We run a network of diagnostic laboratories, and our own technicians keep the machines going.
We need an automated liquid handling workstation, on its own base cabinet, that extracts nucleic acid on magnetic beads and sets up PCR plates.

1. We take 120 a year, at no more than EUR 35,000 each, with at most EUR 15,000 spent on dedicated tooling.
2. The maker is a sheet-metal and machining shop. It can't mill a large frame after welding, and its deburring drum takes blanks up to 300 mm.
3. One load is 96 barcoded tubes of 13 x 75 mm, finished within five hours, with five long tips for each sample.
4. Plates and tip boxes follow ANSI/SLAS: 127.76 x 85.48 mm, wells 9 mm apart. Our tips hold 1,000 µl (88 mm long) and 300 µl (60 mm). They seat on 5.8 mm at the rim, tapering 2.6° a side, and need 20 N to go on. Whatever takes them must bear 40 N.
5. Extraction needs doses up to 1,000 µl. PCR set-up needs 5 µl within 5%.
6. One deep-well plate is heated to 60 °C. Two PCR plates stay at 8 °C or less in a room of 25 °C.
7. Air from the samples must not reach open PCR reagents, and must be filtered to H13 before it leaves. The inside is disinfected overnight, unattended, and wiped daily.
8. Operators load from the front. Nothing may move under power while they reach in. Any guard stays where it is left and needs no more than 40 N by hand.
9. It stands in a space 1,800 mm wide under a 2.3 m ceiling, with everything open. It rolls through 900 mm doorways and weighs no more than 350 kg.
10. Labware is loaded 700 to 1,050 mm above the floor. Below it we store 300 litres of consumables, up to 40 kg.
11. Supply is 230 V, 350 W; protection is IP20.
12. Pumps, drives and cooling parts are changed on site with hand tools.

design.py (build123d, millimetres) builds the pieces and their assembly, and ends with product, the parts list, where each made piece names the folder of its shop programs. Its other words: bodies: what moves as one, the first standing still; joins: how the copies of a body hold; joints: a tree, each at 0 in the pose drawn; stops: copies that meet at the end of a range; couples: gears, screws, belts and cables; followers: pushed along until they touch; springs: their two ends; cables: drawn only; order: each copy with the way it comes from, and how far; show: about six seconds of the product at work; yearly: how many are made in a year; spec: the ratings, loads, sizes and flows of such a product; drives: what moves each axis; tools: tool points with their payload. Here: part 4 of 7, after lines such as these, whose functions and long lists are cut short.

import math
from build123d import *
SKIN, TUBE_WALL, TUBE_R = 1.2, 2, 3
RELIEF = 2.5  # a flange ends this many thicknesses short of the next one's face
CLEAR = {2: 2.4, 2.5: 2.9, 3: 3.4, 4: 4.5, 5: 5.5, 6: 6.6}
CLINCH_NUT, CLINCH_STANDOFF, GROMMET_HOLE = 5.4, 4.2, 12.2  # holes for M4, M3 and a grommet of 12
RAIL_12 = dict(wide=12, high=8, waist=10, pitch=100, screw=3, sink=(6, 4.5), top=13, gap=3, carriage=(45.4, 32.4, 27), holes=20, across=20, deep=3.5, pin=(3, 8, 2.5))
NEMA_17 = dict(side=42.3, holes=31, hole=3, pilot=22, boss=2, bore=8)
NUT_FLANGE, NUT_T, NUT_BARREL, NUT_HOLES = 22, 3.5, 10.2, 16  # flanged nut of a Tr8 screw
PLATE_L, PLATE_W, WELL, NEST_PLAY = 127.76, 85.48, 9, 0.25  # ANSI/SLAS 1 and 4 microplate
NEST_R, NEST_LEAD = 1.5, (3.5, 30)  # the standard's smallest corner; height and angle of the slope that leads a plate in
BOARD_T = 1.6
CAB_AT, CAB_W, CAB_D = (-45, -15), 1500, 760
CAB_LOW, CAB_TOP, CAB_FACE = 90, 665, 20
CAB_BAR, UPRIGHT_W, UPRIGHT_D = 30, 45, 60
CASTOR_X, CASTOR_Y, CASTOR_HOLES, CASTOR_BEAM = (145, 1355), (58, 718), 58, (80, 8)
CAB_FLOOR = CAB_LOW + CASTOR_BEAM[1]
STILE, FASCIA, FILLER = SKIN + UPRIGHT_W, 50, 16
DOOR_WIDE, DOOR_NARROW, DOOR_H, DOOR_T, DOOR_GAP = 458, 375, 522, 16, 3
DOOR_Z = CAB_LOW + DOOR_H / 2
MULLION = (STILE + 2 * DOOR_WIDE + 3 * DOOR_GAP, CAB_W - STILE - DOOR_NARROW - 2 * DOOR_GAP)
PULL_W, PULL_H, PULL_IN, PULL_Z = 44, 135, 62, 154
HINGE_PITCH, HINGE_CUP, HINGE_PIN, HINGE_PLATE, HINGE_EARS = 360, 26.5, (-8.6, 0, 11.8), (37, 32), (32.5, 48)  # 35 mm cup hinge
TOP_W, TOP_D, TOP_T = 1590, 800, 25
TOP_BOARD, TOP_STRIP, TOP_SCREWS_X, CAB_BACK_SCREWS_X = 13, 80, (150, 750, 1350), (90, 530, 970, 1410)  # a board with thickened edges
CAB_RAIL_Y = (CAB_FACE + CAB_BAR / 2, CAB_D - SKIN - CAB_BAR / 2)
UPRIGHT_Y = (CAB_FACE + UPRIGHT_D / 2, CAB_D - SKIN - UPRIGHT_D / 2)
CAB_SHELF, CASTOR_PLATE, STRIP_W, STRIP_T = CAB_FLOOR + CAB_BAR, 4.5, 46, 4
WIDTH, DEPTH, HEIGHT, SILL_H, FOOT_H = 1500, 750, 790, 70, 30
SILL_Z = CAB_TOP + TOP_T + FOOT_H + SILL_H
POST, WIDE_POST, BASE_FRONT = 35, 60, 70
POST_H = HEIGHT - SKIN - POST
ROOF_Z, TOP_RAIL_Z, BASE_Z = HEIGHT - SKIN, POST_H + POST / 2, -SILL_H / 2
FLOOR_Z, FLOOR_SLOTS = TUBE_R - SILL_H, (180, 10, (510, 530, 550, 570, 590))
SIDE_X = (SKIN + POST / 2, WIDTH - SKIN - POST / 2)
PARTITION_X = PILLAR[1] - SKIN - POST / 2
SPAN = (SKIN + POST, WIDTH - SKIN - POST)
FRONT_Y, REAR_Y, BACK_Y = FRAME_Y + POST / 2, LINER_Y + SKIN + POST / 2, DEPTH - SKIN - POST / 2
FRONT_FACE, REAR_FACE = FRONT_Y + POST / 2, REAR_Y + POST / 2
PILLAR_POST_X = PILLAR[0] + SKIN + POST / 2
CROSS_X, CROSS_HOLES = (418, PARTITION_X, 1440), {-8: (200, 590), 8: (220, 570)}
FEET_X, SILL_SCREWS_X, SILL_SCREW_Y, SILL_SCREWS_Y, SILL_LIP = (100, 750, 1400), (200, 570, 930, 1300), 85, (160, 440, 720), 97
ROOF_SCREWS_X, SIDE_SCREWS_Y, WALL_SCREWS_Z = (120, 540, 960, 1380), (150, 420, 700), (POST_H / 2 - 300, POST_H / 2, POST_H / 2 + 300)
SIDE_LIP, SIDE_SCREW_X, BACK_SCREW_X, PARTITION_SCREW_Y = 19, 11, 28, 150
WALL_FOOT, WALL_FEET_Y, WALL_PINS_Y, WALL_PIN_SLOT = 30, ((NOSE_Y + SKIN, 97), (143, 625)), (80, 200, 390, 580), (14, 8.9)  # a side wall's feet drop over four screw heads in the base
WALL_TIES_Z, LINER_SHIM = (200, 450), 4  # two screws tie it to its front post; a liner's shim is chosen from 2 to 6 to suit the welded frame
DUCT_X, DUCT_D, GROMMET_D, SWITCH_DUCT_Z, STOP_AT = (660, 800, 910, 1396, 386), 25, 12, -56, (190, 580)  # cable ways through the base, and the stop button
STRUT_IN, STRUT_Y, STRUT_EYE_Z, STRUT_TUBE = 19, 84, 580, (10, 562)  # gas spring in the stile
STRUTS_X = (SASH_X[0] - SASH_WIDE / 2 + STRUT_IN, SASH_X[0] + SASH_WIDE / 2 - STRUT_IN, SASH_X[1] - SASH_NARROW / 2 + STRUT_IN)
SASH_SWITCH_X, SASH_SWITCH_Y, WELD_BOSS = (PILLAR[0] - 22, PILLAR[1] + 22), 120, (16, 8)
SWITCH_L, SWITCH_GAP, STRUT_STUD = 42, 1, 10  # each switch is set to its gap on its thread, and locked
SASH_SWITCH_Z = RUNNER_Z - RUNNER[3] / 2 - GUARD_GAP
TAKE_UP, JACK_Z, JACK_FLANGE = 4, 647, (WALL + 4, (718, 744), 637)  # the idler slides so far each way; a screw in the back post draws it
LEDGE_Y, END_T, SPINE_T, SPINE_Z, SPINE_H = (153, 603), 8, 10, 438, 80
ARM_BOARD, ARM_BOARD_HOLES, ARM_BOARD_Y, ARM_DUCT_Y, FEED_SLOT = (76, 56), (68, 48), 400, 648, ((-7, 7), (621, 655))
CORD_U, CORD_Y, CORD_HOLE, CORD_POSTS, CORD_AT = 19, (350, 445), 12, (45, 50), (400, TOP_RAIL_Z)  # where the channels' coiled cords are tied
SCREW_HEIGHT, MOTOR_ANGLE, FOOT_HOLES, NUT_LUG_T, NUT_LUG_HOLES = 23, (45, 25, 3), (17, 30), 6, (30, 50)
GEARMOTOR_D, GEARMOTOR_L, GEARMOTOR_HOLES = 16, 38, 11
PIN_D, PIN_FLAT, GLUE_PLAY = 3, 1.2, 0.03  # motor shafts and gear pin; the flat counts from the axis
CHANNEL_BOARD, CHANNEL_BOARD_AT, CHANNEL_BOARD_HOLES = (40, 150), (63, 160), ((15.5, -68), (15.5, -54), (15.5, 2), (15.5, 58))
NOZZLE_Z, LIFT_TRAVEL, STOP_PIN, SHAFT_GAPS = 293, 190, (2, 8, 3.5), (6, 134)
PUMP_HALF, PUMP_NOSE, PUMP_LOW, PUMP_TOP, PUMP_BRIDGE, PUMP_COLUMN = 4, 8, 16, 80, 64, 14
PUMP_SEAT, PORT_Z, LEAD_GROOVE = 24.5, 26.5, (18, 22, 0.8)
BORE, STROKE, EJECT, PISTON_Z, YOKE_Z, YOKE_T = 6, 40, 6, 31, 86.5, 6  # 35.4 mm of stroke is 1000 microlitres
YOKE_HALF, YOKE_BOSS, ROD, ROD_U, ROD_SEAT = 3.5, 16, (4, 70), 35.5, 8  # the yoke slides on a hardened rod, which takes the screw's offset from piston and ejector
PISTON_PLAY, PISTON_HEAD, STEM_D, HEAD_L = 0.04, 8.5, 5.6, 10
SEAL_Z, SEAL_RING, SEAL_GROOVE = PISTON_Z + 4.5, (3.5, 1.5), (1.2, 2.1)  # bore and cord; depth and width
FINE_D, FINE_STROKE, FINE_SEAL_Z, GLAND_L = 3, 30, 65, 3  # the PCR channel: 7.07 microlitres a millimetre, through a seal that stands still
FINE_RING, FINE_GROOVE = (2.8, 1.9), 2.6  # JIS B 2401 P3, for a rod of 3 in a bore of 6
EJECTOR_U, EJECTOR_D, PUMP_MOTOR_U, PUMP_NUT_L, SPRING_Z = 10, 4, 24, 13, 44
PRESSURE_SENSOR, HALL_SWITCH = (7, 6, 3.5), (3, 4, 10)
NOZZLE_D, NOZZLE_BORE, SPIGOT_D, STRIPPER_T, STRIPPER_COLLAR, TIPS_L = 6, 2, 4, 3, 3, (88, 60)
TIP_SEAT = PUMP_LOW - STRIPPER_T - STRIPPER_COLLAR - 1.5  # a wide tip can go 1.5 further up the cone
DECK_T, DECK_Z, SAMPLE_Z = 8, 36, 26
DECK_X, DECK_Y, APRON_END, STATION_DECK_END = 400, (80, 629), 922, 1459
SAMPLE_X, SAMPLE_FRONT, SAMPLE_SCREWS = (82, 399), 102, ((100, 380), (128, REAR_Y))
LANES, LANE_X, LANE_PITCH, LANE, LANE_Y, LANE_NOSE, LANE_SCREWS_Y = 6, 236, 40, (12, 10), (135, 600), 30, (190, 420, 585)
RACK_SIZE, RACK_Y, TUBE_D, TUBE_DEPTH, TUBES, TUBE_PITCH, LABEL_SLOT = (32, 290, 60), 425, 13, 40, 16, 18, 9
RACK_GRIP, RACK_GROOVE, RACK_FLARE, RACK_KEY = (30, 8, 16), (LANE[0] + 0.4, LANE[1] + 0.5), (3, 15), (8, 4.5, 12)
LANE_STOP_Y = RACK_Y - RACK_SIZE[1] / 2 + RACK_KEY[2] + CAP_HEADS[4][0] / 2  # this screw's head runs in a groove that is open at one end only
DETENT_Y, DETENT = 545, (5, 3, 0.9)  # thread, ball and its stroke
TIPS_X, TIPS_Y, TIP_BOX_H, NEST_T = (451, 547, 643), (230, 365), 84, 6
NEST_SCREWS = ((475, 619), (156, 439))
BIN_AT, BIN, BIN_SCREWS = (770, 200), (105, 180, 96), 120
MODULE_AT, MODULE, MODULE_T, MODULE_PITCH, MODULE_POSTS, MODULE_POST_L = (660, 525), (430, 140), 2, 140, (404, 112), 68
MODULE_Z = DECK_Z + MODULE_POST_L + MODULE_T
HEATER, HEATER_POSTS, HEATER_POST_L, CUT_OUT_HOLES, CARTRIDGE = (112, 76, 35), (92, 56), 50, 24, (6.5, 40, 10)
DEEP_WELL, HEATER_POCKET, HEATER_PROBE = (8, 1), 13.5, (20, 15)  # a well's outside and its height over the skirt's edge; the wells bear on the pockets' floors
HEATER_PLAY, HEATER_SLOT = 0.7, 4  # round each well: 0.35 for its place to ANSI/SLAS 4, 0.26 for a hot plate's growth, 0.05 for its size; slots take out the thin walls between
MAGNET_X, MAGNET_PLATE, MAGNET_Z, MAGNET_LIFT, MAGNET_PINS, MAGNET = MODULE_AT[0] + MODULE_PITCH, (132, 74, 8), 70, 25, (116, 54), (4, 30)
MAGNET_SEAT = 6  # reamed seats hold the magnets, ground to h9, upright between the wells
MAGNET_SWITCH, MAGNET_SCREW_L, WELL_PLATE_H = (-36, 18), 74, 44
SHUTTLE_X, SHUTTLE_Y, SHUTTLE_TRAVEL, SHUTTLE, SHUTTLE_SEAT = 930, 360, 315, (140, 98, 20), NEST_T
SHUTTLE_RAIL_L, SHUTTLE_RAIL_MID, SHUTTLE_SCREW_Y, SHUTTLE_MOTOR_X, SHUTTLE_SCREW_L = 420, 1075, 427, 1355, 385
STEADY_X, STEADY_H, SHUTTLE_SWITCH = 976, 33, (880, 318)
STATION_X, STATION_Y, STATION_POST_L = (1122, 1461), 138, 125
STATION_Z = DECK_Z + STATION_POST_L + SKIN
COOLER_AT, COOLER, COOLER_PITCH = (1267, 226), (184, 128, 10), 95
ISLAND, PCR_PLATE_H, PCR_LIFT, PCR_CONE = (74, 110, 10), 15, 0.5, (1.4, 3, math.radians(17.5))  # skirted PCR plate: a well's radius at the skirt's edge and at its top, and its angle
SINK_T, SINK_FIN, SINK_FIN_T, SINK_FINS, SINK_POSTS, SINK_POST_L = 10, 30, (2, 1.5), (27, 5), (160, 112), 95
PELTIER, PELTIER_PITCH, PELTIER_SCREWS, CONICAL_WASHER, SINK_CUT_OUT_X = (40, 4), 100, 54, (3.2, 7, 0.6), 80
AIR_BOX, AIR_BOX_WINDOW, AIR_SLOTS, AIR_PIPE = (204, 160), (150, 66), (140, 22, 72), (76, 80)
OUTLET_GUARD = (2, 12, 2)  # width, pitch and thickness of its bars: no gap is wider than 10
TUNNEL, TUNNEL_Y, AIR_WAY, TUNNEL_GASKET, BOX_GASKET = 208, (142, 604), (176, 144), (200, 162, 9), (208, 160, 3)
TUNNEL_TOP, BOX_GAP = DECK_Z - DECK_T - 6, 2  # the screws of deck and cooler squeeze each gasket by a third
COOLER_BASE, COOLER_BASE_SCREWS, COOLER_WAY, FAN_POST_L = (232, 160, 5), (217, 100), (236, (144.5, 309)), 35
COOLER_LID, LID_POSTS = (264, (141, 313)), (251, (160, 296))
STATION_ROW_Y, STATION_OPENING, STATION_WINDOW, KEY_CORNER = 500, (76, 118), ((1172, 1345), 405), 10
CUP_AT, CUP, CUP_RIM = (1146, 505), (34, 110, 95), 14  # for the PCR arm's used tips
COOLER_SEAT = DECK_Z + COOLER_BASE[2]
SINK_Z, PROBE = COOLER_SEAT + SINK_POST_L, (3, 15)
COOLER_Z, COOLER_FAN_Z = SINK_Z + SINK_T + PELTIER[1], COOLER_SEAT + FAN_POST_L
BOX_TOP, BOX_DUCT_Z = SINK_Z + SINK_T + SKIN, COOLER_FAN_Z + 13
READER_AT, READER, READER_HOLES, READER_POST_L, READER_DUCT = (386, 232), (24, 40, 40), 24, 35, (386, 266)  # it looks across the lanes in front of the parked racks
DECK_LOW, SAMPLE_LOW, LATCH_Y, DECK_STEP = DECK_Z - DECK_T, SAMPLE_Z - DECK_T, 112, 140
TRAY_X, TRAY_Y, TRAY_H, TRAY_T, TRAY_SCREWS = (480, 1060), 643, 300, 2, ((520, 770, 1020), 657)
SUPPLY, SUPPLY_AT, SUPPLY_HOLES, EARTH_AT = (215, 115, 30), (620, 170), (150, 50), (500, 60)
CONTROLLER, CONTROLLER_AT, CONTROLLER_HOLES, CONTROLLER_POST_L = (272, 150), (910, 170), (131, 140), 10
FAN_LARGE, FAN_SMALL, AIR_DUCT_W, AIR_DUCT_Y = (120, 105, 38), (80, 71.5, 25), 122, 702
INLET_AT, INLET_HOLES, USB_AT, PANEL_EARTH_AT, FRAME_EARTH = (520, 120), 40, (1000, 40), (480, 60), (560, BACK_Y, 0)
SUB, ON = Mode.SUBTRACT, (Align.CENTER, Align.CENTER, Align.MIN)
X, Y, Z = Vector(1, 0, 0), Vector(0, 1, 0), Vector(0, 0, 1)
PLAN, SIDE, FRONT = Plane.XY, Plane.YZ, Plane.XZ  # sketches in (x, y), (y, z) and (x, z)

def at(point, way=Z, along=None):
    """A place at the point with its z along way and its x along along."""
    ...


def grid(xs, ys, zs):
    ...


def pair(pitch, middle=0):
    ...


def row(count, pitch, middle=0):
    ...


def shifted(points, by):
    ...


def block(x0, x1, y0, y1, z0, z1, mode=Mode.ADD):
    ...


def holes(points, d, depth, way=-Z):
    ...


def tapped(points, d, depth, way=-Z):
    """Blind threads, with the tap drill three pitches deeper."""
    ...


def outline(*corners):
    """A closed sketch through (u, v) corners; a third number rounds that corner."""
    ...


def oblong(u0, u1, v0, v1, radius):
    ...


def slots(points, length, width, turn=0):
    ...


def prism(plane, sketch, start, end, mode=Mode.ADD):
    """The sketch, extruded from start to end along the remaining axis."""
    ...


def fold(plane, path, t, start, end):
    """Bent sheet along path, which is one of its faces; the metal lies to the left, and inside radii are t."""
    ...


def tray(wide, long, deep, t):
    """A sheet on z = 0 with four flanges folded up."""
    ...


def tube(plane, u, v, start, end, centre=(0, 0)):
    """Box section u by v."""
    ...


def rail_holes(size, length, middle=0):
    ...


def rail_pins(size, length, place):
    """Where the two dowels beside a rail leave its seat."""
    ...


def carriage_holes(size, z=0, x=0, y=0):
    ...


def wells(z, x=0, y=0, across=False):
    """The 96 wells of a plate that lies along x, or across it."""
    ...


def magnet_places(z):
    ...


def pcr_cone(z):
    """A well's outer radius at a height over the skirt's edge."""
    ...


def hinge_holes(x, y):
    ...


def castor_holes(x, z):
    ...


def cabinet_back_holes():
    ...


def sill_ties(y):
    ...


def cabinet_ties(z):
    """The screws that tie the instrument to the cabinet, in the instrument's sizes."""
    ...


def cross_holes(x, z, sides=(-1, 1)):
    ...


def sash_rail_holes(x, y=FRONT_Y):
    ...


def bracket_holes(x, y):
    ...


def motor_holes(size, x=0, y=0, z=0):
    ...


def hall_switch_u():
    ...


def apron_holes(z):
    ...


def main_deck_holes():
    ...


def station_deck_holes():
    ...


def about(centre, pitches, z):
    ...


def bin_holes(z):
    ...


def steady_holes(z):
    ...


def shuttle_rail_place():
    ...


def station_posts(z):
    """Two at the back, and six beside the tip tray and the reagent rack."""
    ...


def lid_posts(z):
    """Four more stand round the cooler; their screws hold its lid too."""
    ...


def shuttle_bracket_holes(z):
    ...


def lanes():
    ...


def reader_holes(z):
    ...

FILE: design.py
def make_lane_rail():
    """Its pointed nose finds the groove of a rack that is slid along the deck."""
    (wide, high), (front, back) = LANE, LANE_Y
    right = [(1.5, front, 1), (wide / 2, front + LANE_NOSE, 20), (wide / 2, back, 1)]
    with BuildPart() as rail:
        prism(PLAN, outline(*right, *[(-x, *rest) for x, *rest in right[::-1]]), 0, high)
        holes(grid(0, (*LANE_SCREWS_Y, LANE_STOP_Y), high), 4, high)
        holes([(-wide / 2, DETENT_Y, high / 2)], DETENT[0], wide, X)
    return rail.part


def tube_places(z):
    return grid(0, row(TUBES, TUBE_PITCH), z)


def make_sample_rack():
    """It stands on the deck astride its rail. Each tube shows its label through a slot as it passes the reader."""
    (wide, long, high), (reach, neck, knob), (groove, deep), (flare, slope), (key, key_deep, key_end) = RACK_SIZE, RACK_GRIP, RACK_GROOVE, RACK_FLARE, RACK_KEY
    front, back, floor = -long / 2, long / 2, high - TUBE_DEPTH
    grip = [(wide / 2, back, 3), (wide / 2, front, 3), (neck / 2, front, 8.5), (neck / 2, front - reach + 12, 8.5), (knob / 2, front - reach + 7, 3), (knob / 2, front - reach, 3)]
    way = [(groove / 2, front - reach), (groove / 2, back - slope), (groove / 2 + flare, back)]
    with BuildPart() as rack:
        prism(PLAN, outline(*grip, *[(-x, *rest) for x, *rest in grip[::-1]]), 0, high)
        holes(tube_places(high), TUBE_D + 0.5, TUBE_DEPTH)
        with Locations(*shifted(tube_places(floor), wide / 4 * X)):
            Box(wide / 2, LABEL_SLOT, TUBE_DEPTH, align=ON, mode=SUB)
        block(-knob, knob, front - reach, front - 5, 0, deep, SUB)
        prism(PLAN, outline(*way, *[(-x, y) for x, y in way[::-1]]), 0, deep, SUB)
        prism(PLAN, slots([(0, key_end)], long, key, 90), deep, deep + key_deep, SUB)
        holes([(groove / 2 + DETENT[2] - 2.1, DETENT_Y - RACK_Y, 0)], 4, deep, Z)  # the detent's notch
    return rack.part


def plate_seat(x, y, across=False):
    """A microplate's footprint to ANSI/SLAS 1, with play."""
    sides = (PLATE_W, PLATE_L) if across else (PLATE_L, PLATE_W)
    return oblong(*pair(sides[0] + 2 * NEST_PLAY, x), *pair(sides[1] + 2 * NEST_PLAY, y), NEST_R)


def nest(x, y, top, across=False):
    """A seat with sloping edges."""
    high, angle = NEST_LEAD
    prism(PLAN, plate_seat(x, y, across), top - NEST_T, top, SUB)
    extrude(Pos(0, 0, top - high) * plate_seat(x, y, across), amount=high, dir=Z, taper=-angle, mode=SUB)


def tip_seats():
    return [(x, y) for x in TIPS_X for y in TIPS_Y]


def make_tip_nest():
    with BuildPart() as plate:
        prism(PLAN, oblong(TIPS_X[0] - 49, TIPS_X[-1] + 49, *pair(NEST_SCREWS[1][1] - NEST_SCREWS[1][0] + 16, sum(TIPS_Y) / 2), 4), 0, NEST_T)
        for x, y in tip_seats():
            nest(x, y, NEST_T, True)
        holes(grid(*NEST_SCREWS, NEST_T), CLEAR[4], NEST_T)
    return plate.part


def make_waste_bin():
    with BuildPart() as box:
        tray(*BIN, SKIN)
        holes(grid(0, pair(BIN_SCREWS), 0), CLEAR[4], SKIN, Z)
    return box.part


def make_module_cover():
    """Drawn open side up; in place it is turned over about x."""
    with BuildPart() as cover:
        tray(*MODULE, MODULE_Z - DECK_Z - 1, MODULE_T)
        prism(PLAN, oblong(*pair(HEATER[0] + 2), *pair(HEATER[1] + 2), 4), 0, MODULE_T, SUB)
        prism(PLAN, oblong(*pair(102, MODULE_PITCH), *pair(66), 4), 0, MODULE_T, SUB)
        holes(about((0, 0), MODULE_POSTS, 0), CLEAR[4], MODULE_T, Z)
    return cover.part


def make_module_nest():
    with BuildPart() as plate:
        prism(PLAN, oblong(*pair(MODULE[0] - 6), *pair(MODULE[1] - 6), 4), 0, NEST_T)
        for x in row(3, MODULE_PITCH):
            nest(x, 0, NEST_T)
        holes(about((0, 0), MODULE_POSTS, 0), CLEAR[4], NEST_T, Z)
    return plate.part


def heater_slots():
    """From the first well to the last of each row and column."""
    xs, ys = row(12, WELL), row(8, WELL)
    return [((xs[0], y), (xs[-1], y)) for y in ys] + [((x, ys[0]), (x, ys[-1])) for x in xs]


def make_heater_block():
    """It reaches up inside the plate's skirt, with a pocket round each well; four pillars are left to warm the well's sides."""
    (long, wide, high), (d, deep, z) = HEATER, CARTRIDGE
    with BuildPart() as heater:
        prism(PLAN, oblong(*pair(long), *pair(wide), 3), 0, high)
        for (x0, y0), (x1, y1) in heater_slots():
            block(*pair(x1 - x0 or HEATER_SLOT, (x0 + x1) / 2), *pair(y1 - y0 or HEATER_SLOT, (y0 + y1) / 2), high - HEATER_POCKET, high, SUB)
        holes(wells(high), DEEP_WELL[0] + 2 * HEATER_PLAY, HEATER_POCKET)
        tapped(about((0, 0), HEATER_POSTS, 0), 4, 8, Z)
        holes([(0, wide / 2, z)], d + GLUE_PLAY, deep + 2, -Y)  # reamed; the cartridge goes in with heat paste
        holes([(HEATER_PROBE[0], wide / 2, HEATER_PROBE[1])], PROBE[0] + 0.1, PROBE[1] + 1, -Y)
        holes([(0, wide / 2 - 12, 0)], 3, z, Z)
        tapped(grid(pair(CUT_OUT_HOLES), -15, 0), 3, 6, Z)
    return heater.part


def make_magnet_plate():
    long, wide, t = MAGNET_PLATE
    with BuildPart() as plate:
        prism(PLAN, oblong(*pair(long), *pair(wide), 5), 0, t)
        holes(magnet_places(t), MAGNET[0] + GLUE_PLAY, MAGNET_SEAT + 0.5)  # a magnet stands where the reamer ends, 0.5 over the floor
        holes(about((0, 0), MAGNET_PINS, t), 6.1, t)
        holes([(0, 0, t)], NUT_BARREL + 0.1, t)
        holes(grid(pair(NUT_HOLES), 0, t), 3, t)
    return plate.part


def shuttle_nut():
    """Where the nut's flange seats, in the shuttle's own sizes."""
    return (SHUTTLE[0] / 2, SHUTTLE_SCREW_Y - SHUTTLE_Y, SCREW_HEIGHT - RAIL_12["top"])


def make_shuttle():
    _, wide, high = SHUTTLE
    (x, y, z), floor = shuttle_nut(), high - SHUTTLE_SEAT
    with BuildPart() as shuttle:
        prism(PLAN, outline((-x, -wide / 2, 3), (x, -wide / 2, 3), (x, y + 13), (x - 12, y + 13), (x - 12, wide / 2, 5.5), (-x, wide / 2, 3)), 0, high)
        nest(0, 0, high)
        for side in (-1, 1):
            prism(PLAN, oblong(side * 20, side * 56, *pair(68), 8), 0, high, SUB)
        holes(carriage_holes(RAIL_12, floor), CLEAR[3], floor)
        holes(carriage_holes(RAIL_12, floor), 6, floor - 7)
        holes([(x, y, z)], NUT_BARREL + 0.1, 12, -X)
        holes(grid(x, pair(NUT_HOLES, y), z), 3, 12, -X)
    return shuttle.part


def make_screw_steady():
    with BuildPart() as steady:
        block(*pair(12), *pair(30), 0, STEADY_H)
        holes([(-6, 0, SCREW_HEIGHT)], 8.2, 12, X)
        holes(grid(0, pair(20), 0), CLEAR[4], STEADY_H, Z)
    return steady.part


def sink_profile():
    """Tapered fins; one is left out along each element's screws, for washers and key."""
    half, (root, tip), points = COOLER[0] / 2, SINK_FIN_T, []
    for x in row(*SINK_FINS):
        if x not in pair(PELTIER_PITCH):
            points += [(x - root / 2, 0), (x - tip / 2, -SINK_FIN), (x + tip / 2, -SINK_FIN), (x + root / 2, 0)]
    return [(-half, SINK_T), (-half, 0), *points, (half, 0), (half, SINK_T)]


def cooler_holes(z):
    """Each element is clamped between two screws of its own."""
    return grid(pair(PELTIER_PITCH), pair(PELTIER_SCREWS), z)


def sink_cut_out_holes(z):
    return grid(SINK_CUT_OUT_X, pair(CUT_OUT_HOLES), z)


def make_heat_sink():
    with BuildPart() as sink:
        prism(FRONT, outline(*sink_profile()), *pair(COOLER[1]))
        holes(about((0, 0), SINK_POSTS, SINK_T), 4, SINK_T)
        holes(cooler_holes(SINK_T), CLEAR[3], SINK_T)
        holes(sink_cut_out_holes(SINK_T), 3, SINK_T)
    return sink.part


def cold_wells(z):
    return [place for x in pair(COOLER_PITCH) for place in wells(z, x, across=True)]


def make_cold_block():
    """Two islands stand inside the plates' skirts; the wells seat in their cones."""
    (long, wide, base), (across, along, high) = COOLER, ISLAND
    with BuildPart() as cold:
        prism(PLAN, oblong(*pair(long), *pair(wide), 3), 0, base)
        for x in pair(COOLER_PITCH):
            prism(PLAN, oblong(*pair(across, x), *pair(along), 3), base, base + high)
        with Locations(*cold_wells(base + PCR_LIFT)):
            Cone(pcr_cone(0), pcr_cone(high - PCR_LIFT), high - PCR_LIFT, align=ON, mode=SUB)
        tapped(cooler_holes(0), 3, 7, Z)
        holes([(long / 2, 0, base / 2)], PROBE[0] + 0.1, PROBE[1] + 1, -X)
    return cold.part


def make_air_box():
    """Drawn open side up; in place it is turned over, and hangs from the heat sink down to its gasket. Its corners are sealed with silicone."""
    with BuildPart() as box:
        tray(*AIR_BOX, BOX_TOP - COOLER_SEAT - BOX_GAP, SKIN)
        prism(PLAN, oblong(*pair(AIR_BOX_WINDOW[0]), *pair(AIR_BOX_WINDOW[1]), 4), 0, SKIN, SUB)
        holes([(AIR_BOX[0] / 2, 0, BOX_TOP - BOX_DUCT_Z)], GROMMET_D, SKIN, -X)
    return box.part


def make_cooler_base():
    """The cooler's air rises through its two slots, and goes down the pipe in its middle."""
    (long, wide, t), (slot, across, away) = COOLER_BASE, AIR_SLOTS
    with BuildPart() as base:
        prism(PLAN, oblong(*pair(long), *pair(wide), 3), 0, t)
        prism(PLAN, slots([(0, y) for y in pair(2 * away - across)], slot, across), 0, t, SUB)
        holes([(0, 0, t)], AIR_PIPE[1] + 0.3, t)
        holes(about((0, 0), [FAN_SMALL[1]] * 2, t), 4, t)
        holes(about((0, 0), SINK_POSTS, t) + about((0, 0), COOLER_BASE_SCREWS, t), CLEAR[4], t)
    return base.part


def make_outlet_guard():
    """It is bonded to the lower end of the cooler's air pipe, and comes out with it."""
    (bore, outside), (wide, pitch, t) = AIR_PIPE, OUTLET_GUARD
    with BuildPart() as guard:
        Cylinder(outside / 2, t, align=ON)
        holes([(0, 0, t)], bore, t)
        for x in row(6, pitch):
            block(*pair(wide, x), *pair(2 * math.sqrt(((bore + outside) / 4) ** 2 - x * x)), 0, t)
    return guard.part


def make_cooler_lid():
    wide, (front, back) = COOLER_LID
    with BuildPart() as lid:
        prism(PLAN, oblong(*pair(wide, COOLER_AT[0]), front, back, 3), 0, SKIN)
        prism(PLAN, oblong(*pair(COOLER[0] + 2, COOLER_AT[0]), *pair(COOLER[1] + 2, COOLER_AT[1]), 4), 0, SKIN, SUB)
        holes(lid_posts(SKIN), CLEAR[4], SKIN)
    return lid.part


def keyed_opening(x, y, play=0):
    """One corner is cut off, so that the reagent rack goes in one way round only."""
    (left, right), (front, back) = pair(STATION_OPENING[0] - 2 * play, x), pair(STATION_OPENING[1] - 2 * play, y)
    return outline((left, front, 4), (right, front, 4), (right, back - KEY_CORNER, 4), (right - KEY_CORNER, back, 4), (left, back, 4))


def make_station():
    (left, right), back, low, short = STATION_X, DECK_Y[1] - 1, 2, RELIEF * SKIN
    top = STATION_Z - SKIN, STATION_Z
    with BuildPart() as station:
        fold(SIDE, [(back, STATION_Z), (STATION_Y, STATION_Z), (STATION_Y, low)], SKIN, left, right - short)
        fold(FRONT, [(right, low), (right, STATION_Z), (left, STATION_Z)], SKIN, STATION_Y + short, back)
        prism(PLAN, oblong(*pair(COOLER_WAY[0], COOLER_AT[0]), *COOLER_WAY[1], 3), *top, SUB)
        prism(PLAN, oblong(*STATION_WINDOW[0], COOLER_AT[1], STATION_WINDOW[1], 6), *top, SUB)  # the pump dips through it, with 9 to spare beside its sensor over the first column
        tips, reagents = pair(COOLER_PITCH, COOLER_AT[0])
        prism(PLAN, oblong(*pair(STATION_OPENING[0], tips), *pair(STATION_OPENING[1], STATION_ROW_Y), 4), *top, SUB)
        prism(PLAN, keyed_opening(reagents, STATION_ROW_Y), *top, SUB)
        prism(PLAN, oblong(*pair(CUP[0], CUP_AT[0]), *pair(CUP[1], CUP_AT[1]), 4), *top, SUB)
        holes(station_posts(STATION_Z) + lid_posts(STATION_Z), CLEAR[4], SKIN)
    return station.part


def make_reagent_rack():
    """It hangs in the station by its rim, and takes 24 tubes of 2 ml."""
    with BuildPart() as rack:
        prism(PLAN, oblong(*pair(PLATE_W), *pair(PLATE_L), 4), 0, 10)
        prism(PLAN, keyed_opening(0, 0, 0.3), -18, 0)
        holes(grid(row(4, 2 * WELL), row(6, 2 * WELL), 10), 11, 24)
    return rack.part


# ---------------------------------------------------------------- electrics
def supply_holes(y):
    return grid(pair(SUPPLY_HOLES[0], SUPPLY_AT[0]), y, pair(SUPPLY_HOLES[1], SUPPLY_AT[1]))


def controller_holes(x=0, y=0):
    return [(u, v) for u in row(3, CONTROLLER_HOLES[0], x) for v in pair(CONTROLLER_HOLES[1], y)]


def make_electrics_tray():
    with BuildPart() as plate:
        fold(SIDE, [(TRAY_Y, TRAY_H), (TRAY_Y, 0), (REAR_FACE, 0)], TRAY_T, *TRAY_X)
        holes(grid(*TRAY_SCREWS, 0), CLEAR[4], TRAY_T, Z)
        holes(supply_holes(TRAY_Y), CLEAR[4], TRAY_T, Y)
        holes([(x, TRAY_Y, z) for x, z in controller_holes(*CONTROLLER_AT)], CLINCH_STANDOFF, TRAY_T, Y)
        holes([(EARTH_AT[0], TRAY_Y, EARTH_AT[1])], 4, TRAY_T, Y)
    return plate.part


def board(size, mounts):
    block(*pair(size[0]), *pair(size[1]), 0, BOARD_T)
    holes([(x, y, 0) for x, y in mounts], 3.2, BOARD_T, Z)


def make_controller_board():
    with BuildPart() as pcb:
        board(CONTROLLER, controller_holes())
    return pcb.part


def make_arm_board():
    with BuildPart() as pcb:
        board(ARM_BOARD, [p[:2] for p in about((0, 0), ARM_BOARD_HOLES, 0)])
    return pcb.part


def make_channel_board():
    """Seen from its parts' side, on which u runs to the left."""
    with BuildPart() as pcb:
        board(CHANNEL_BOARD, [(-u, w) for u, w in CHANNEL_BOARD_HOLES])
    return pcb.part


# ---------------------------------------------------------------- where the pieces go, and in what order
PLACES, BODIES, JOINS, JOINTS, STOPS, COUPLES, DRIVES, FOLLOWERS, SPRINGS, TOOLS, CABLES, ORDER = {}, {"frame": []}, *[[] for _ in range(10)]
HERE, TURNED = Location(), Rot(0, 0, 180)
# Set screws, and all screws of the arms, channels and drives, go in with medium threadlocker.
STANDARDS = {"Cap screw": "ISO4762", "Button screw": "ISO7380", "Countersunk screw": "ISO10642", "Set screw": "ISO4026"}


def numbers(vector):
    return [round(v, 4) + 0.0 for v in vector]


class Unit:
    """Pieces that share a frame of sizes and a body; each one that is put adds its step to the order."""

    def __init__(self, frame=HERE, body="frame", steps=ORDER, name=None):
        self.frame, self.body, self.steps, self.name = frame, body, steps, name

    def within(self, frame=HERE, body=None):
        return Unit(self.frame * frame, body or self.body, self.steps)

    def aside(self, name, frame=HERE, body=None):
        """A group that is built on the bench and then fitted as one."""
        return Unit(self.frame * frame, body or self.body, [], name)

    def point(self, point):
        return numbers((self.frame * Pos(point)).position)

    def way(self, way):
        return numbers((self.frame * Pos(way)).position - self.frame.position)

    def add(self, piece, place=HERE, body=None):
        PLACES.setdefault(piece, []).append(self.frame * place)
        copy = f"{piece}-{len(PLACES[piece])}"
        BODIES.setdefault(body or self.body, []).append(copy)
        return copy

    def step(self, copies, *moves, **words):
        """The moves lead from the place outward."""
        if len(moves) == 1:
            words.update({"from": self.way(moves[0].normalized()), "travel": round(moves[0].length, 1)})
        elif moves:
            words["path"] = [self.way(move) for move in moves]
        self.steps.append({"put": list(copies), **words})

    def put(self, piece, place=HERE, *moves, **joins):
        """Joins are named by their kind: weld=[copies]."""
        copy = self.add(piece, place)
        self.step([copy], *moves)
        for kind, others in joins.items():
            JOINS.extend([copy, other, kind] for other in others)
        return copy

    def put_all(self, piece, places, *moves, **joins):
        copies = [self.add(piece, place if isinstance(place, Location) else Pos(place)) for place in places]
        self.step(copies, *moves)
        for kind, others in joins.items():
            JOINS.extend([copy, other, kind] for copy in copies for other in others)
        return copies

    def put_unit(self, fixed, moving, body, place, *moves):
        copies = [self.add(fixed, place), self.add(moving, place, body)]
        self.step(copies, *moves)
        return copies

    def fit(self, group, *moves):
        self.steps.append({"group": group.name, "steps": group.steps})
        self.step([f"@{group.name}"], *moves)

    def screws(self, kind, d, length, points, way, *moves, **words):
        """The heads bear at the points, and come from way."""
        copies = [self.add(f"{kind} screw M{d}x{length}", at(p, way)) for p in points]
        self.step(copies, *(moves or [way * (length + 10)]), **words)
        return copies

    def dowels(self, d, length, out, points, way, holder):
        """They are pressed into the holder at the points, from way, and stand out so far."""
        return self.put_all(f"Dowel {d}x{length}", [at(p, way) for p in shifted(points, (out - length) * way)], (length + 5) * way, press=[holder])

    def rivet_nuts(self, d, tube, points, way):
        self.put_all(f"Rivet nut M{d}", [at(p, way) for p in points], 15 * way, crimp=[tube])

    def joint(self, name, kind, point, axis, reach=None, **words):
        """The body of that name moves on this unit's."""
        JOINTS.append({"name": name, "type": kind, "on": self.body, "moves": name, "at": self.point(point), "axis": self.way(axis), **({"range": list(reach)} if reach else {}), **words})

    def spots(self, *points):
        return [(self.body, Vector(self.point(p))) for p in points]


def stop(joint, value, *between):
    STOPS.append({"joint": joint, "at": value, "between": list(between)})


def couple(follows, drive, between, **words):
    COUPLES.append({"follows": follows, "drive": drive, "between": list(between), **words})


def drive(joint, motor, rated, peak, speed, **words):
    DRIVES.append({"joint": joint, "by": list(motor), "rated": rated, "peak": peak, "speed": speed, **words})


def guide_way(unit, rail, place, size, length, screw, carriages, body, move, holders=()):
    """A rail along the x of place, with its carriages; they are slid aside for the screws under them. It lies against a dowel in each holder."""
    track = unit.within(place)
    for pin, holder in zip(rail_pins(size, length, HERE), holders):
        track.dowels(*size["pin"], [pin], Z, holder)
    blocks = [track.add("Carriage " + rail.split()[-2], Pos(x, 0, 0), body) for x in carriages]
    unit.step([track.add(rail), *blocks], move)
    heads = grid(rail_holes(size, length), 0, size["high"] - size["sink"][1])
    under = lambda p, back=0: any(abs(p[0] - x - back) < size["carriage"][0] / 2 + size["sink"][0] for x in carriages)
    track.screws("Cap", size["screw"], screw, [p for p in heads if not under(p)], Z)
    for p in filter(under, heads):
        way = -1 if sum(carriages) > 0 else 1
        back = next(step for step in range(0, way * length, 5 * way) if not under(p, step))
        track.screws("Cap", size["screw"], screw, [p], Z, aside={b: track.way(X * back) for b in blocks})


def build_cabinet(shop):
    cab = shop.within(Pos(*CAB_AT, 0))
    low, high = CAB_FLOOR + CAB_BAR / 2, CAB_TOP - CAB_BAR / 2
    beams = cab.put_all("Castor beam", grid(CASTOR_X, 0, 0))
    bottoms = cab.put_all("Cabinet bottom rail", grid(0, CAB_RAIL_Y, low), 50 * Z, weld=beams)
    uprights = [[cab.put("Corner upright", Pos(x, y, 0), 50 * Z, weld=[rail]) for y, rail in zip(UPRIGHT_Y, bottoms)] for x in pair(CAB_W - 2 * SKIN - UPRIGHT_W, CAB_W / 2)]
    ends = list(zip(pair(CAB_W - 2 * SKIN - CAB_BAR, CAB_W / 2), uprights, (-X, X)))
    for x, posts, out in ends:
        cab.put("Cabinet cross rail", Pos(x, 0, low), 50 * out, weld=posts)
    floor = cab.put("Cabinet floor", Pos(0, 0, CAB_SHELF), 600 * Z, weld=bottoms)
    middles = cab.put_all("Middle upright", grid(MULLION[0] + UPRIGHT_W / 2, UPRIGHT_Y, 0), 50 * Z, weld=[floor])
    tops = [cab.put("Cabinet top rail", Pos(0, y, high), 50 * Z, weld=[uprights[0][k], uprights[1][k], middles[k]]) for k, y in enumerate(CAB_RAIL_Y)]
    stiles = []
    for x, posts, out in ends:
        cab.put("Cabinet cross rail", Pos(x, 0, high), 50 * out, weld=posts)
        side = cab.put("Cabinet side", Pos(0 if out.X < 0 else CAB_W - SKIN, 0, 0), 50 * out, weld=posts)
        stiles.append(cab.put("Stile", Pos(0 if out.X < 0 else CAB_W - STILE, 0, 0), -50 * Y, weld=[side]))
    mullion = cab.put("Mullion", Pos(MULLION[0], 0, 0), -50 * Y, weld=[bottoms[0], tops[0]])
    fascia = Pos(0, 0, CAB_TOP - FASCIA)
    cab.put("Wide fascia", fascia, -50 * Y, weld=[stiles[0], mullion])
    filler = cab.put("Fascia filler", fascia, -50 * Y, weld=[mullion])
    cab.put("Narrow fascia", fascia, -50 * Y, weld=[filler, stiles[1]])
    cab.put_all("Castor", grid(CASTOR_X, CASTOR_Y, CAB_LOW), -30 * Z)
    for side in (-1, 1):
        cab.screws("Cap", 6, 12, [p for x in CASTOR_X for p in castor_holes(x, CAB_LOW - CASTOR_PLATE) if (p[0] - x) * side > 0], -Z, -25 * Z, 30 * side * X, -80 * Z)
    top = cab.aside("worktop", Pos(CAB_W / 2, CAB_D / 2, CAB_TOP))
    slab = top.put("Worktop")
    for strip in ("Front edge strip", "Rear edge strip"):
        top.put(strip, HERE, -20 * Z, glue=[slab])
    top.put_all("End edge strip", grid(pair(TOP_W - TOP_STRIP), 0, 0), -20 * Z, glue=[slab])
    cab.fit(top, 50 * Z)
    cab.screws("Cap", 5, 12, grid(TOP_SCREWS_X, CAB_RAIL_Y, CAB_TOP - TUBE_WALL), -Z, -120 * Z)
    meeting = STILE + 1.5 * DOOR_GAP + DOOR_WIDE
    bumpers = cab.put_all("Door bumper", [at((x, CAB_FACE, low), Y) for x in (meeting, MULLION[1] + DOOR_GAP + 3)], -10 * Y, glue=bottoms[:1])
    hang_door(cab, "Left door", DOOR_WIDE, uprights[0][0], STILE, X, bumpers[0])
    hang_door(cab, "Middle door", DOOR_WIDE, middles[0], MULLION[0], -X, bumpers[0])
    hang_door(cab, "Right door", DOOR_NARROW, uprights[1][0], CAB_W - STILE, -X, bumpers[1])
    for rail, z in ((bottoms[1], low), (tops[1], high)):
        cab.rivet_nuts(4, rail, grid(CAB_BACK_SCREWS_X, CAB_D - SKIN, z), Y)
    cab.put("Cabinet back", HERE, 50 * Y)
    cab.screws("Button", 4, 10, cabinet_back_holes(), Y)


def hang_door(cab, piece, wide, upright, face, way, bumper):
    """face is the x of the upright that carries it, and way points from there across the opening."""
    name = piece.lower()
    cab.rivet_nuts(4, upright, hinge_holes(face, DOOR_T + HINGE_PLATE[0]), way)
    group = cab.aside(name, body=name)
    middle = face + way.X * (DOOR_GAP + wide / 2)
    leaf = group.put(piece, at((middle, 0, DOOR_Z), Y, -X))
    edge = at((face, DOOR_T, DOOR_Z), way, Y)
    group.put("Hinge strip", edge, 30 * Y, weld=[leaf])
    group.put("Door pull", Pos(middle + way.X * (wide / 2 - PULL_IN), 0, DOOR_Z + PULL_Z), -30 * Y, glue=[leaf])
    for y in pair(HINGE_PITCH):
        hinge = group.within(edge * Pos(0, y, 0))
        cup, arm = hinge.put_unit("Hinge cup", "Hinge arm", "frame", HERE, 30 * X)
        hinge.screws("Button", 4, 6, grid(1.2, pair(HINGE_EARS[1]), HINGE_EARS[0]), X)
    cab.fit(group, -100 * Y)
    cab.screws("Button", 4, 14, hinge_holes(face + 5 * way.X, DOOR_T + HINGE_PLATE[0]), way, 60 * way, 800 * Y)
    cab.within(edge).joint(name, "hinge", HINGE_PIN, -Y, (0, 95), holds_by=[arm, cup])
    stop(name, 0, leaf, bumper)
    stop(name, 95, cup, arm)


def grommets(unit, wall, points, way):
    unit.put_all("Grommet", [at(p, Y) for p in shifted(points, TUBE_WALL / 2 * Y)], 10 * way, snap=[wall])

def build_frame(hood):
    frame = hood.aside("frame of the instrument")
    front = frame.put("Front base")
    frame.put_all("Weld boss", grid(SASH_SWITCH_X, SASH_SWITCH_Y, 0), 20 * Z, weld=[front])
    sides = frame.put_all("Side base", grid(SIDE_X, 0, 0), 90 * Z, weld=[front])
    middle = frame.put("Middle base", HERE, 90 * Z, weld=sides)
    back = frame.put("Back base", HERE, 90 * Z, weld=sides)
    crosses = frame.put_all("Cross base", grid(CROSS_X, 0, 0), 90 * Z, weld=[front, middle])
    for piece, tubes in (("Left floor", (sides[0], crosses[0])), ("Middle floor", crosses[:2])):
        frame.put(piece, HERE, -20 * Z, weld=[front, middle, *tubes])
    pan = frame.aside("right floor")
    floor = pan.put("Right floor")
    pan.put("Air tunnel", Pos(COOLER_AT[0], sum(TUNNEL_Y) / 2, TUNNEL_TOP) * Rot(180, 0, 0), 20 * Z, weld=[floor])
    frame.fit(pan, -100 * Z)
    JOINS.extend([floor, base, "weld"] for base in (front, middle, *crosses[1:]))
    frame.put("Rear floor", HERE, -20 * Z, weld=[middle, back, *sides])
    frame.put("Recess floor", HERE, 20 * Z, weld=[middle, back])
    fronts = [frame.put(piece, Pos(x, FRONT_Y, 0) * turn, 50 * Z, weld=[front]) for piece, x, turn in
              (("Front post", SIDE_X[0], HERE), ("Pillar post", PILLAR_POST_X, TURNED), ("Front post", SIDE_X[1], TURNED))]
    partition = frame.put("Partition post", Pos(PARTITION_X, 0, 0), 50 * Z, weld=[front])
    frame.put("Pillar back", HERE, 50 * Y, weld=[fronts[1], partition])
    rears = [frame.put("Rear post", Pos(x, REAR_Y, 0), 50 * Z, weld=[base]) for x, base in zip((*SIDE_X, PARTITION_X), (*sides, middle))]
    backs = [frame.put("Back post", Pos(x, BACK_Y, POST_H / 2) * Rot(0, turn, 0), 50 * Z, weld=[base]) for x, turn, base in zip(SIDE_X, (0, 180), sides)]
    tops = [frame.put(piece, Pos(x, 0, 0), 50 * Z, weld=posts) for piece, x, posts in zip(("Left top rail", "Right top rail"), SIDE_X, zip(fronts[::2], rears, backs))]
    longs = [frame.put("Long top rail", Pos(0, FRONT_Y, 0), 50 * Z, weld=[*tops, fronts[1], partition]), frame.put("Long top rail", Pos(0, BACK_Y, 0), 50 * Z, weld=tops)]
    spar = frame.put("Middle top rail", Pos(PARTITION_X, 0, 0), 50 * Z, weld=[*longs, rears[2]])
    grommets(frame, front, grid(SASH_SWITCH_X, FRONT_FACE - TUBE_WALL / 2, SWITCH_DUCT_Z), Y)
    frame.put_all("Base sleeve", [at(p, -Y) for p in grid(DUCT_X, REAR_FACE + 2, BASE_Z)], -50 * Y, glue=[middle])
    frame.put("Post sleeve", at((SIDE_X[0], REAR_FACE + 2, STOP_AT[1]), -Y), -50 * Y, glue=rears[:1])
    frame.rivet_nuts(5, front, grid(STRUTS_X, STRUT_Y, 0) + grid(SIDE_X, WALL_PINS_Y[0], 0), Z)
    frame.rivet_nuts(4, front, grid(SAMPLE_SCREWS[0], SAMPLE_SCREWS[1][0], 0) + apron_holes(0), Z)
    frame.rivet_nuts(4, front, grid(SILL_SCREWS_X, SILL_SCREW_Y, -SILL_H), -Z)
    frame.rivet_nuts(4, middle, grid(SAMPLE_SCREWS[0], REAR_Y, 0) + grid(*TRAY_SCREWS, 0), Z)
    frame.rivet_nuts(4, back, [FRAME_EARTH], Z)
    for base, y in ((front, FRONT_Y), (back, BACK_Y)):
        frame.rivet_nuts(5, base, grid(FEET_X, y, -SILL_H), -Z)
    frame.rivet_nuts(5, back, cabinet_ties(-SILL_H), -Z)
    for base, x in zip(crosses, CROSS_X):
        frame.rivet_nuts(4, base, cross_holes(x, 0), Z)
    for rail, y in zip(longs, (FRONT_Y, BACK_Y)):
        frame.rivet_nuts(4, rail, grid(ROOF_SCREWS_X, y, ROOF_Z), Z)
    for rail, z in ((back, BASE_Z), (longs[1], TOP_RAIL_Z)):
        frame.rivet_nuts(4, rail, grid(ROOF_SCREWS_X, DEPTH - SKIN, z), Y)
    for k, (x, side) in enumerate(zip(SIDE_X, (1, -1))):
        frame.rivet_nuts(4, sides[k], grid(x, SILL_SCREWS_Y, -SILL_H), -Z)
        frame.rivet_nuts(5, sides[k], grid(x, WALL_PINS_Y[1:], 0), Z)
        frame.rivet_nuts(4, fronts[2 * k], grid(x, FRONT_FACE, WALL_TIES_Z), Y)
        frame.put_all("Reveal shim", [at(p, Y) for p in grid(x, FRONT_FACE, WALL_TIES_Z)], 10 * Y, glue=[fronts[2 * k]])
        frame.rivet_nuts(4, tops[k], grid(x, SIDE_SCREWS_Y, ROOF_Z), Z)
        frame.rivet_nuts(4, backs[k], grid([k * WIDTH + side * inset for inset in (SIDE_SCREW_X, BACK_SCREW_X)], DEPTH - SKIN, WALL_SCREWS_Z), Y)
    for post, x, side in ((fronts[0], SIDE_X[0], 1), (fronts[1], PILLAR_POST_X, -1), (partition, PARTITION_X, 1), (fronts[2], SIDE_X[1], -1)):
        frame.rivet_nuts(3, post, sash_rail_holes(x + side * POST / 2), side * X)
    for post, x, side in ((rears[0], SIDE_X[0], 1), (rears[2], PARTITION_X, -1), (rears[2], PARTITION_X, 1), (rears[1], SIDE_X[1], -1)):
        frame.rivet_nuts(4, post, grid(x + side * POST / 2, REAR_Y, WALL_SCREWS_Z), side * X)
    frame.rivet_nuts(4, partition, grid(PARTITION_X + POST / 2, PARTITION_SCREW_Y, WALL_SCREWS_Z), X)
    for post, x in ((rears[0], SIDE_X[0]), (rears[2], PARTITION_X)):
        frame.rivet_nuts(4, post, bracket_holes(x, REAR_FACE), Y)
    frame.rivet_nuts(4, backs[0], [(SPAN[0], BACK_Y, JACK_Z)], X)
    frame.rivet_nuts(4, spar, [(PARTITION_X + POST / 2, *CORD_AT)], X)
    for x, out in zip(SIDE_X, (-X, X)):
        frame.screws("Cap", 5, 12, grid(x, WALL_PINS_Y, 0), Z, 20 * Z, 60 * out)
    low, face = -SILL_H - SKIN, FRONT_FACE - BASE_FRONT
    sill = frame.aside("front sill")
    angle = sill.put("Sill rail")
    sill.put_all("Clinch nut", [at(p, -Y) for p in sill_ties(face - SKIN)], -10 * Y, press=[angle])
    sill.put("Front sill", HERE, -110 * Y, weld=[angle])
    frame.fit(sill, -110 * Y)
    frame.screws("Cap", 4, 8, sill_ties(face + TUBE_WALL), Y, (BASE_FRONT + 15) * Y)
    frame.put("Left sill", HERE, -50 * X)
    frame.put("Right sill", Pos(WIDTH, 0, 0), 50 * X)
    frame.screws("Button", 4, 10, grid(SILL_SCREWS_X, SILL_SCREW_Y, low) + grid(SIDE_X, SILL_SCREWS_Y, low), -Z)
    frame.put_all("Rubber foot", grid(FEET_X, (FRONT_Y, BACK_Y), -SILL_H), -20 * Z, rests=["Worktop-1"])
    hood.put_all("Tie sleeve", cabinet_ties(-SILL_H - FOOT_H), 20 * Z)
    hood.fit(frame, 100 * Z)
    hood.screws("Cap", 5, 70, cabinet_ties(CAB_TOP - TUBE_WALL - SILL_Z), -Z, -120 * Z)
    hood.put_all("Guard switch", grid(SASH_SWITCH_X, SASH_SWITCH_Y, SASH_SWITCH_Z), 50 * Z)
    hood.put_all("Guard switch nut", [at(p, Z, Y) for p in grid(SASH_SWITCH_X, SASH_SWITCH_Y, 0)], 20 * Z)


def screw_motor(unit, name, piece, place):
    """A stepper whose shaft is a lead screw; the shaft is the body of that name."""
    unit.within(place).joint(name, "hinge", (0, 0, 0), Z)
    return unit.within(place).put_unit(piece + " motor", piece + " screw", name, TURNED, -30 * Z)


def bracketed_motor(unit, name, piece, place):
    group = unit.aside(name + " motor", place)
    group.put("Motor bracket")
    motor = screw_motor(group, name, piece, HERE)
    group.screws("Cap", 3, 6, motor_holes(NEMA_17, z=MOTOR_ANGLE[2]), Z)
    return group, motor


def lead_nut(unit, piece, place, move):
    nut = unit.within(place)
    copy = nut.put(piece + " nut", HERE, move * Z)
    nut.screws("Cap", 3, 8, grid(pair(NUT_HOLES), 0, NUT_T), Z)
    return copy


def standoffs(unit, d, length, points, way=Z):
    return unit.put_all(f"Standoff M{d}x{length}", [at(p, way) for p in points], 10 * way)


def build_sample_deck(hood):
    deck = hood.aside("sample deck")
    deck.put("Sample deck")
    for k, x in enumerate(lanes(), 1):
        lane = deck.aside(f"lane {k}", Pos(x, 0, SAMPLE_Z))
        lane.put("Lane rail")
        lane.put("Ball plunger", at((LANE[0] / 2, DETENT_Y, LANE[1] / 2), X), -20 * X)
        deck.fit(lane, 20 * Z)
    deck.screws("Cap", 4, 16, grid(lanes(), LANE_SCREWS_Y, SAMPLE_LOW), -Z)
    deck.screws("Cap", 4, 8, grid(lanes(), LANE_STOP_Y, SAMPLE_Z + LANE[1]), Z)
    reader = deck.aside("reader")
    reader.put("Barcode reader", Pos(*READER_AT, SAMPLE_Z + READER_POST_L))
    standoffs(reader, 3, READER_POST_L, reader_holes(SAMPLE_Z + READER_POST_L), -Z)
    deck.fit(reader, 20 * Z)
    deck.screws("Cap", 3, 14, reader_holes(SAMPLE_LOW), -Z)
    deck.put("Deck sleeve", Pos(*READER_DUCT, SAMPLE_LOW), 30 * Z, glue=["Sample deck-1"])
    hood.put_all("Deck shim", grid(*SAMPLE_SCREWS, 0), 10 * Z)
    hood.put_all("Sample bearer", grid(0, SAMPLE_SCREWS[1], 0), 30 * Z)
    hood.fit(deck, 30 * Z, -750 * Y)
    hood.screws("Countersunk", 4, 35, grid(*SAMPLE_SCREWS, SAMPLE_Z), Z, 150 * Z, -750 * Y)


def build_module(deck):
    """Heater and magnet lift under one cover."""
    magnet = deck.within(Pos(MAGNET_X, MODULE_AT[1], 0))
    motor = screw_motor(magnet, "magnet screw", "Magnet", Pos(0, 0, DECK_LOW))
    magnet.screws("Cap", 3, 12, motor_holes(NEMA_17, z=DECK_Z), Z)
    magnet.put_all("Guide pin", about((0, 0), MAGNET_PINS, DECK_LOW + 3), 20 * Z, press=["Main deck-1"])
    magnet.put("Proximity switch", Pos(*MAGNET_SWITCH, MAGNET_Z - SWITCH_GAP), 50 * Z)
    magnet.put("Lock nut", Pos(*MAGNET_SWITCH, DECK_Z), 50 * Z)
    lift = magnet.aside("magnet lift", Pos(0, 0, MAGNET_Z), "magnet lift")
    plate = lift.put("Magnet plate")
    nut = lead_nut(lift, "Magnet", at((0, 0, 0), -Z), 20)
    lift.put_all("Magnet", magnet_places(MAGNET_PLATE[2] - MAGNET_SEAT), 10 * Z, glue=[plate])
    magnet.fit(lift, 50 * Z)
    magnet.joint("magnet lift", "slide", (0, 0, MAGNET_Z), Z, (0, MAGNET_LIFT))
    couple("magnet screw", "magnet lift", (motor[1], nut), ratio=-360 / 2, unit=True)
    drive("magnet lift", motor, 50, 150, 10)

    module = deck.within(Pos(*MODULE_AT, 0))
    seat = DECK_Z + HEATER_POST_L
    heater, back = module.aside("heater", Pos(0, 0, seat)), HEATER[1] / 2
    hot = heater.put("Heater block")
    heater.put("Heater cartridge", at((0, back - CARTRIDGE[1], CARTRIDGE[2]), Y), 50 * Y)
    heater.screws("Set", 3, 6, [(0, back - 12, CARTRIDGE[2] - CARTRIDGE[0] / 2 - 6)], -Z)
    heater.put("Temperature probe", at((HEATER_PROBE[0], back - PROBE[1], HEATER_PROBE[1]), Y), 30 * Y, glue=[hot])
    heater.put("Thermal cut-out", at((0, -15, 0), -Z), -20 * Z)
    heater.screws("Cap", 3, 6, grid(pair(CUT_OUT_HOLES), -15, -1), -Z)
    standoffs(heater, 4, HEATER_POST_L, about((0, 0), HEATER_POSTS, 0), -Z)
    module.fit(heater, 40 * Z)
    module.screws("Cap", 4, 16, about((0, 0), HEATER_POSTS, DECK_LOW), -Z)
    standoffs(module, 4, MODULE_POST_L, about((0, 0), MODULE_POSTS, DECK_Z))
    module.put("Module cover", Pos(0, 0, MODULE_Z) * Rot(180, 0, 0), 90 * Z)
    module.put("Module nest", Pos(0, 0, MODULE_Z), 20 * Z)
    module.screws("Button", 4, 14, about((0, 0), MODULE_POSTS, MODULE_Z + NEST_T), Z)


def build_cooler(hood):
    """The fan draws room air up from the tunnel into the box, through the fins, and sends it down a pipe and out under the floor.
    On the bench, four screws free the base with the fan; the box is then open to the screws of elements and cut-out."""
    cooler, top, fan = hood.aside("cooler", Pos(*COOLER_AT, 0)), SINK_Z + SINK_T, COOLER_FAN_Z
    base = cooler.put("Cooler base", Pos(0, 0, DECK_Z))
    pipe = cooler.put("Air pipe", Pos(0, 0, FLOOR_Z - 3), 160 * Z, glue=[base])
    cooler.put("Outlet guard", Pos(0, 0, FLOOR_Z - 3 - OUTLET_GUARD[2]), -20 * Z, glue=[pipe])
    standoffs(cooler, 4, FAN_POST_L, about((0, 0), [FAN_SMALL[1]] * 2, COOLER_SEAT))
    cooler.put("Cooler fan", Pos(0, 0, fan), 30 * Z)
    cooler.screws("Cap", 4, 30, about((0, 0), [FAN_SMALL[1]] * 2, fan + FAN_SMALL[2]), Z)
    cooler.put("Box gasket", Pos(0, 0, COOLER_SEAT), 80 * Z, glue=[base])
    stack = cooler.aside("cooler stack")
    sink = stack.put("Heat sink", Pos(0, 0, SINK_Z))
    stack.put("Cooler cut-out", at((SINK_CUT_OUT_X, 0, SINK_Z), -Z, Y), -20 * Z)
    stack.screws("Cap", 3, 6, sink_cut_out_holes(SINK_Z - 1), -Z)
    standoffs(stack, 4, SINK_POST_L, about((0, 0), SINK_POSTS, SINK_Z), -Z)
    box = stack.put("Air box", Pos(0, 0, BOX_TOP) * Rot(180, 0, 0), 130 * Z, glue=[sink])
    stack.put("Box sleeve", at((AIR_BOX[0] / 2 + 3, 0, BOX_DUCT_Z), -X), 20 * X, glue=[box])  # sealed round its two leads
    stack.put("Cooler gasket", Pos(0, 0, BOX_TOP), 20 * Z, glue=[box])
    stack.put_all("Peltier element", grid(pair(PELTIER_PITCH), 0, top), 20 * Z)  # in heat paste
    cold = stack.put("Cold block", Pos(0, 0, COOLER_Z), 30 * Z)
    stack.put("Temperature probe", at((COOLER[0] / 2 - PROBE[1], 0, COOLER_Z + COOLER[2] / 2), X), 30 * X, glue=[cold])
    stack.put_all("Conical washer", cooler_holes(SINK_Z - CONICAL_WASHER[2]), -40 * Z)
    stack.screws("Cap", 3, 20, cooler_holes(SINK_Z - CONICAL_WASHER[2]), -Z, -60 * Z)  # 0.3 N m each, so 0.6 MPa on an element
    cooler.fit(stack, 130 * Z)
    cooler.screws("Cap", 4, 12, about((0, 0), SINK_POSTS, DECK_Z), -Z)
    hood.fit(cooler, (STATION_Z - FLOOR_Z + 10) * Z, -450 * Y)
    hood.screws("Cap", 4, 12, about(COOLER_AT, COOLER_BASE_SCREWS, COOLER_SEAT), Z, 160 * Z)
    way_out = (20 * Z, 20 * X, -450 * Y)
    hood.put("Cooler lid", Pos(0, 0, STATION_Z), *way_out)
    hood.screws("Button", 4, 10, lid_posts(STATION_Z + SKIN), Z, *way_out)


def build_decks(hood):
    hood.put_all("Deck shim", [p for x in CROSS_X for p in cross_holes(x, 0)] + apron_holes(0), 10 * Z)
    hood.put("Partition seal", Pos(PARTITION_X, 0, 0), 50 * Z, glue=["Cross base-2"])
    hood.put_all("Deck bearer", grid(CROSS_X, 0, 0), 50 * Z)
    hood.put("Apron", HERE, -50 * Y)
    main = hood.aside("main deck")
    main.put("Main deck")
    build_module(main)
    hood.fit(main, 50 * Z, -30 * X, 65 * Y, 800 * Z)
    hood.screws("Countersunk", 4, 45, main_deck_holes(), Z, 140 * Z)
    hood.put("Tunnel gasket", Pos(*COOLER_AT, TUNNEL_TOP), 20 * Z, glue=["Air tunnel-1"])
    hood.put("Station deck", HERE, 130 * Z, 420 * X)
    hood.screws("Countersunk", 4, 45, station_deck_holes(), Z, 200 * Z)
    hood.put("Tip nest", Pos(0, 0, DECK_Z), 20 * Z)
    hood.screws("Button", 4, 12, grid(*NEST_SCREWS, DECK_Z + NEST_T), Z)
    hood.put("Waste bin", Pos(*BIN_AT, DECK_Z), 120 * Z)
    hood.screws("Button", 4, 8, bin_holes(DECK_Z + SKIN), Z, 120 * Z)


def build_shuttle(hood):
    hood.put("Proximity switch", Pos(*SHUTTLE_SWITCH, DECK_Z + RAIL_12["top"] - SWITCH_GAP), 50 * Z)
    hood.put("Lock nut", Pos(*SHUTTLE_SWITCH, DECK_Z), 20 * Z)
    guide_way(hood, "Shuttle 12 rail", shuttle_rail_place(), RAIL_12, SHUTTLE_RAIL_L, 10, [SHUTTLE_X - SHUTTLE_RAIL_MID], "shuttle", 30 * Z, ("Main deck-1", "Station deck-1"))
    carrier = hood.aside("shuttle", Pos(SHUTTLE_X, SHUTTLE_Y, DECK_Z + RAIL_12["top"]), "shuttle")
    carrier.put("Shuttle")
    nut = lead_nut(carrier, "Shuttle", at(shuttle_nut(), X), 20)
    hood.fit(carrier, 40 * Z)
    hood.within(body="shuttle").screws("Cap", 3, 10, carriage_holes(RAIL_12, DECK_Z + RAIL_12["top"] + 7, SHUTTLE_X, SHUTTLE_Y), Z)
    hood.put("Screw steady", Pos(STEADY_X, SHUTTLE_SCREW_Y, DECK_Z), 50 * Z)
    hood.screws("Cap", 4, 40, steady_holes(DECK_Z + STEADY_H), Z)
    group, motor = bracketed_motor(hood, "shuttle screw", "Shuttle", at((SHUTTLE_MOTOR_X, SHUTTLE_SCREW_Y, DECK_Z + SCREW_HEIGHT), -X, Z))
    hood.fit(group, 560 * X)
    hood.screws("Cap", 4, 10, shuttle_bracket_holes(DECK_Z + MOTOR_ANGLE[2]), Z)
    hood.joint("shuttle", "slide", (SHUTTLE_X, SHUTTLE_Y, DECK_Z), X, (0, SHUTTLE_TRAVEL))
    couple("shuttle screw", "shuttle", (motor[1], nut), ratio=360 / 8, unit=True)
    drive("shuttle", motor, 60, 120, 60)


def build_pump(unit, name, k, v):
    """Heights count from the nozzle's end. Its pressure sensor finds the liquid's level, clots, an empty tube and a missing tip."""
    pump, fine = unit.aside(f"pump {k}", Pos(0, v, NOZZLE_Z - SPINE_Z), name), k == 5
    plunger, screw, ejector, tip = [f"{part} {k}" for part in ("plunger", "plunger screw", "ejector", "tip")]
    stroke, seal = FINE_STROKE if fine else STROKE, FINE_SEAL_Z - FINE_GROOVE / 2
    body = pump.put("Pump body")
    pump.put("Guide rod", Pos(ROD_U, 0, PUMP_TOP - ROD_SEAT), 20 * Z, press=[body])
    nozzle = pump.put("Nozzle", HERE, -20 * Z, glue=[body])
    pump.put("Pressure sensor", at((-PUMP_NOSE, 0, PORT_Z), -X), -20 * X)
    pump.put("Hall switch", Pos(hall_switch_u(), 0, PUMP_TOP - HALL_SWITCH[2]), -20 * X, glue=[body])
    if fine:
        pump.put("Fine liner", HERE, 60 * Z, glue=[body])
        pump.put("Fine O-ring", Pos(0, 0, seal), 30 * Z)
        pump.put("Gland", Pos(0, 0, FINE_SEAL_Z), 30 * Z, glue=[body])
    motor = pump.put_unit("Plunger motor", "Plunger screw", screw, Pos(PUMP_MOTOR_U, 0, PUMP_BRIDGE), -90 * Z)
    pump.screws("Cap", 2, 16, grid(pair(GEARMOTOR_HOLES, PUMP_MOTOR_U), 0, PUMP_TOP - 3), Z)
    spring = pump.put("Ejector spring", Pos(EJECTOR_U, 0, SPRING_Z), 50 * Z)
    rod = pump.within(body=ejector)
    pin = rod.put("Ejector pin", Pos(EJECTOR_U, 0, 0), 80 * Z)
    stripper = rod.put("Stripper", Pos(0, 0, PUMP_LOW - STRIPPER_T), -20 * Z)
    rod.screws("Button", 2.5, 8, [(EJECTOR_U, 0, PUMP_LOW - STRIPPER_T)], -Z)
    slide = pump.aside(plunger, body=plunger)
    slide.put("Fine plunger" if fine else "Piston")
    if not fine:
        slide.steps.append({"put": [slide.add("O-ring", Pos(0, 0, SEAL_Z))], "in_place": "opened"})
    yoke = slide.put("Yoke", Pos(0, 0, YOKE_Z), 20 * Z)
    slide.screws("Cap", 3, 12, [(0, 0, YOKE_Z + YOKE_T)], Z)
    slide.put("Home magnet", Pos(hall_switch_u(), 0, YOKE_Z), -10 * Z, glue=[yoke])
    nut = slide.put("Plunger nut", Pos(PUMP_MOTOR_U, 0, YOKE_Z), 20 * Z, glue=[yoke])
    pump.fit(slide, 70 * Z)
    collar = pump.within(body=screw).put("Stop collar", Pos(PUMP_MOTOR_U, 0, YOKE_Z + PUMP_NUT_L + stroke), 20 * Z, glue=[motor[1]])
    pump.joint(plunger, "slide", (0, 0, PISTON_Z), Z, (-EJECT, stroke))
    pump.joint(screw, "hinge", (PUMP_MOTOR_U, 0, PUMP_BRIDGE), Z)
    pump.joint(ejector, "slide", (EJECTOR_U, 0, PUMP_LOW), Z, (-EJECT, 0))
    couple(screw, plunger, (motor[1], nut), ratio=-360 / 1, unit=True)
    drive(plunger, motor, 40, 80, 15)
    FOLLOWERS.append({"joint": ejector, "between": [pin, yoke], "toward": 1})
    SPRINGS.append({"copy": spring, "from": [name, pump.point((EJECTOR_U, 0, SPRING_Z))], "to": [ejector, pump.point((EJECTOR_U, 0, YOKE_Z - HEAD_L))]})
    stop(ejector, 0, stripper, body)
    stop(plunger, stroke, nut, collar)
    cone = pump.within(body=tip).put("Short tip" if fine else "Long tip", HERE, -20 * Z)
    pump.joint(tip, "slide", (0, 0, 0), Z, (-TIP_SEAT, 0), comes_out=True, holds_by=[cone, nozzle])
    FOLLOWERS.append({"joint": tip, "between": [cone, stripper], "pushed": True})
    stop(tip, 0, cone, nozzle)
    TOOLS.append({"on": nozzle, "at": pump.point((0, 0, 0)), "payload_kg": 0.05})
    return pump
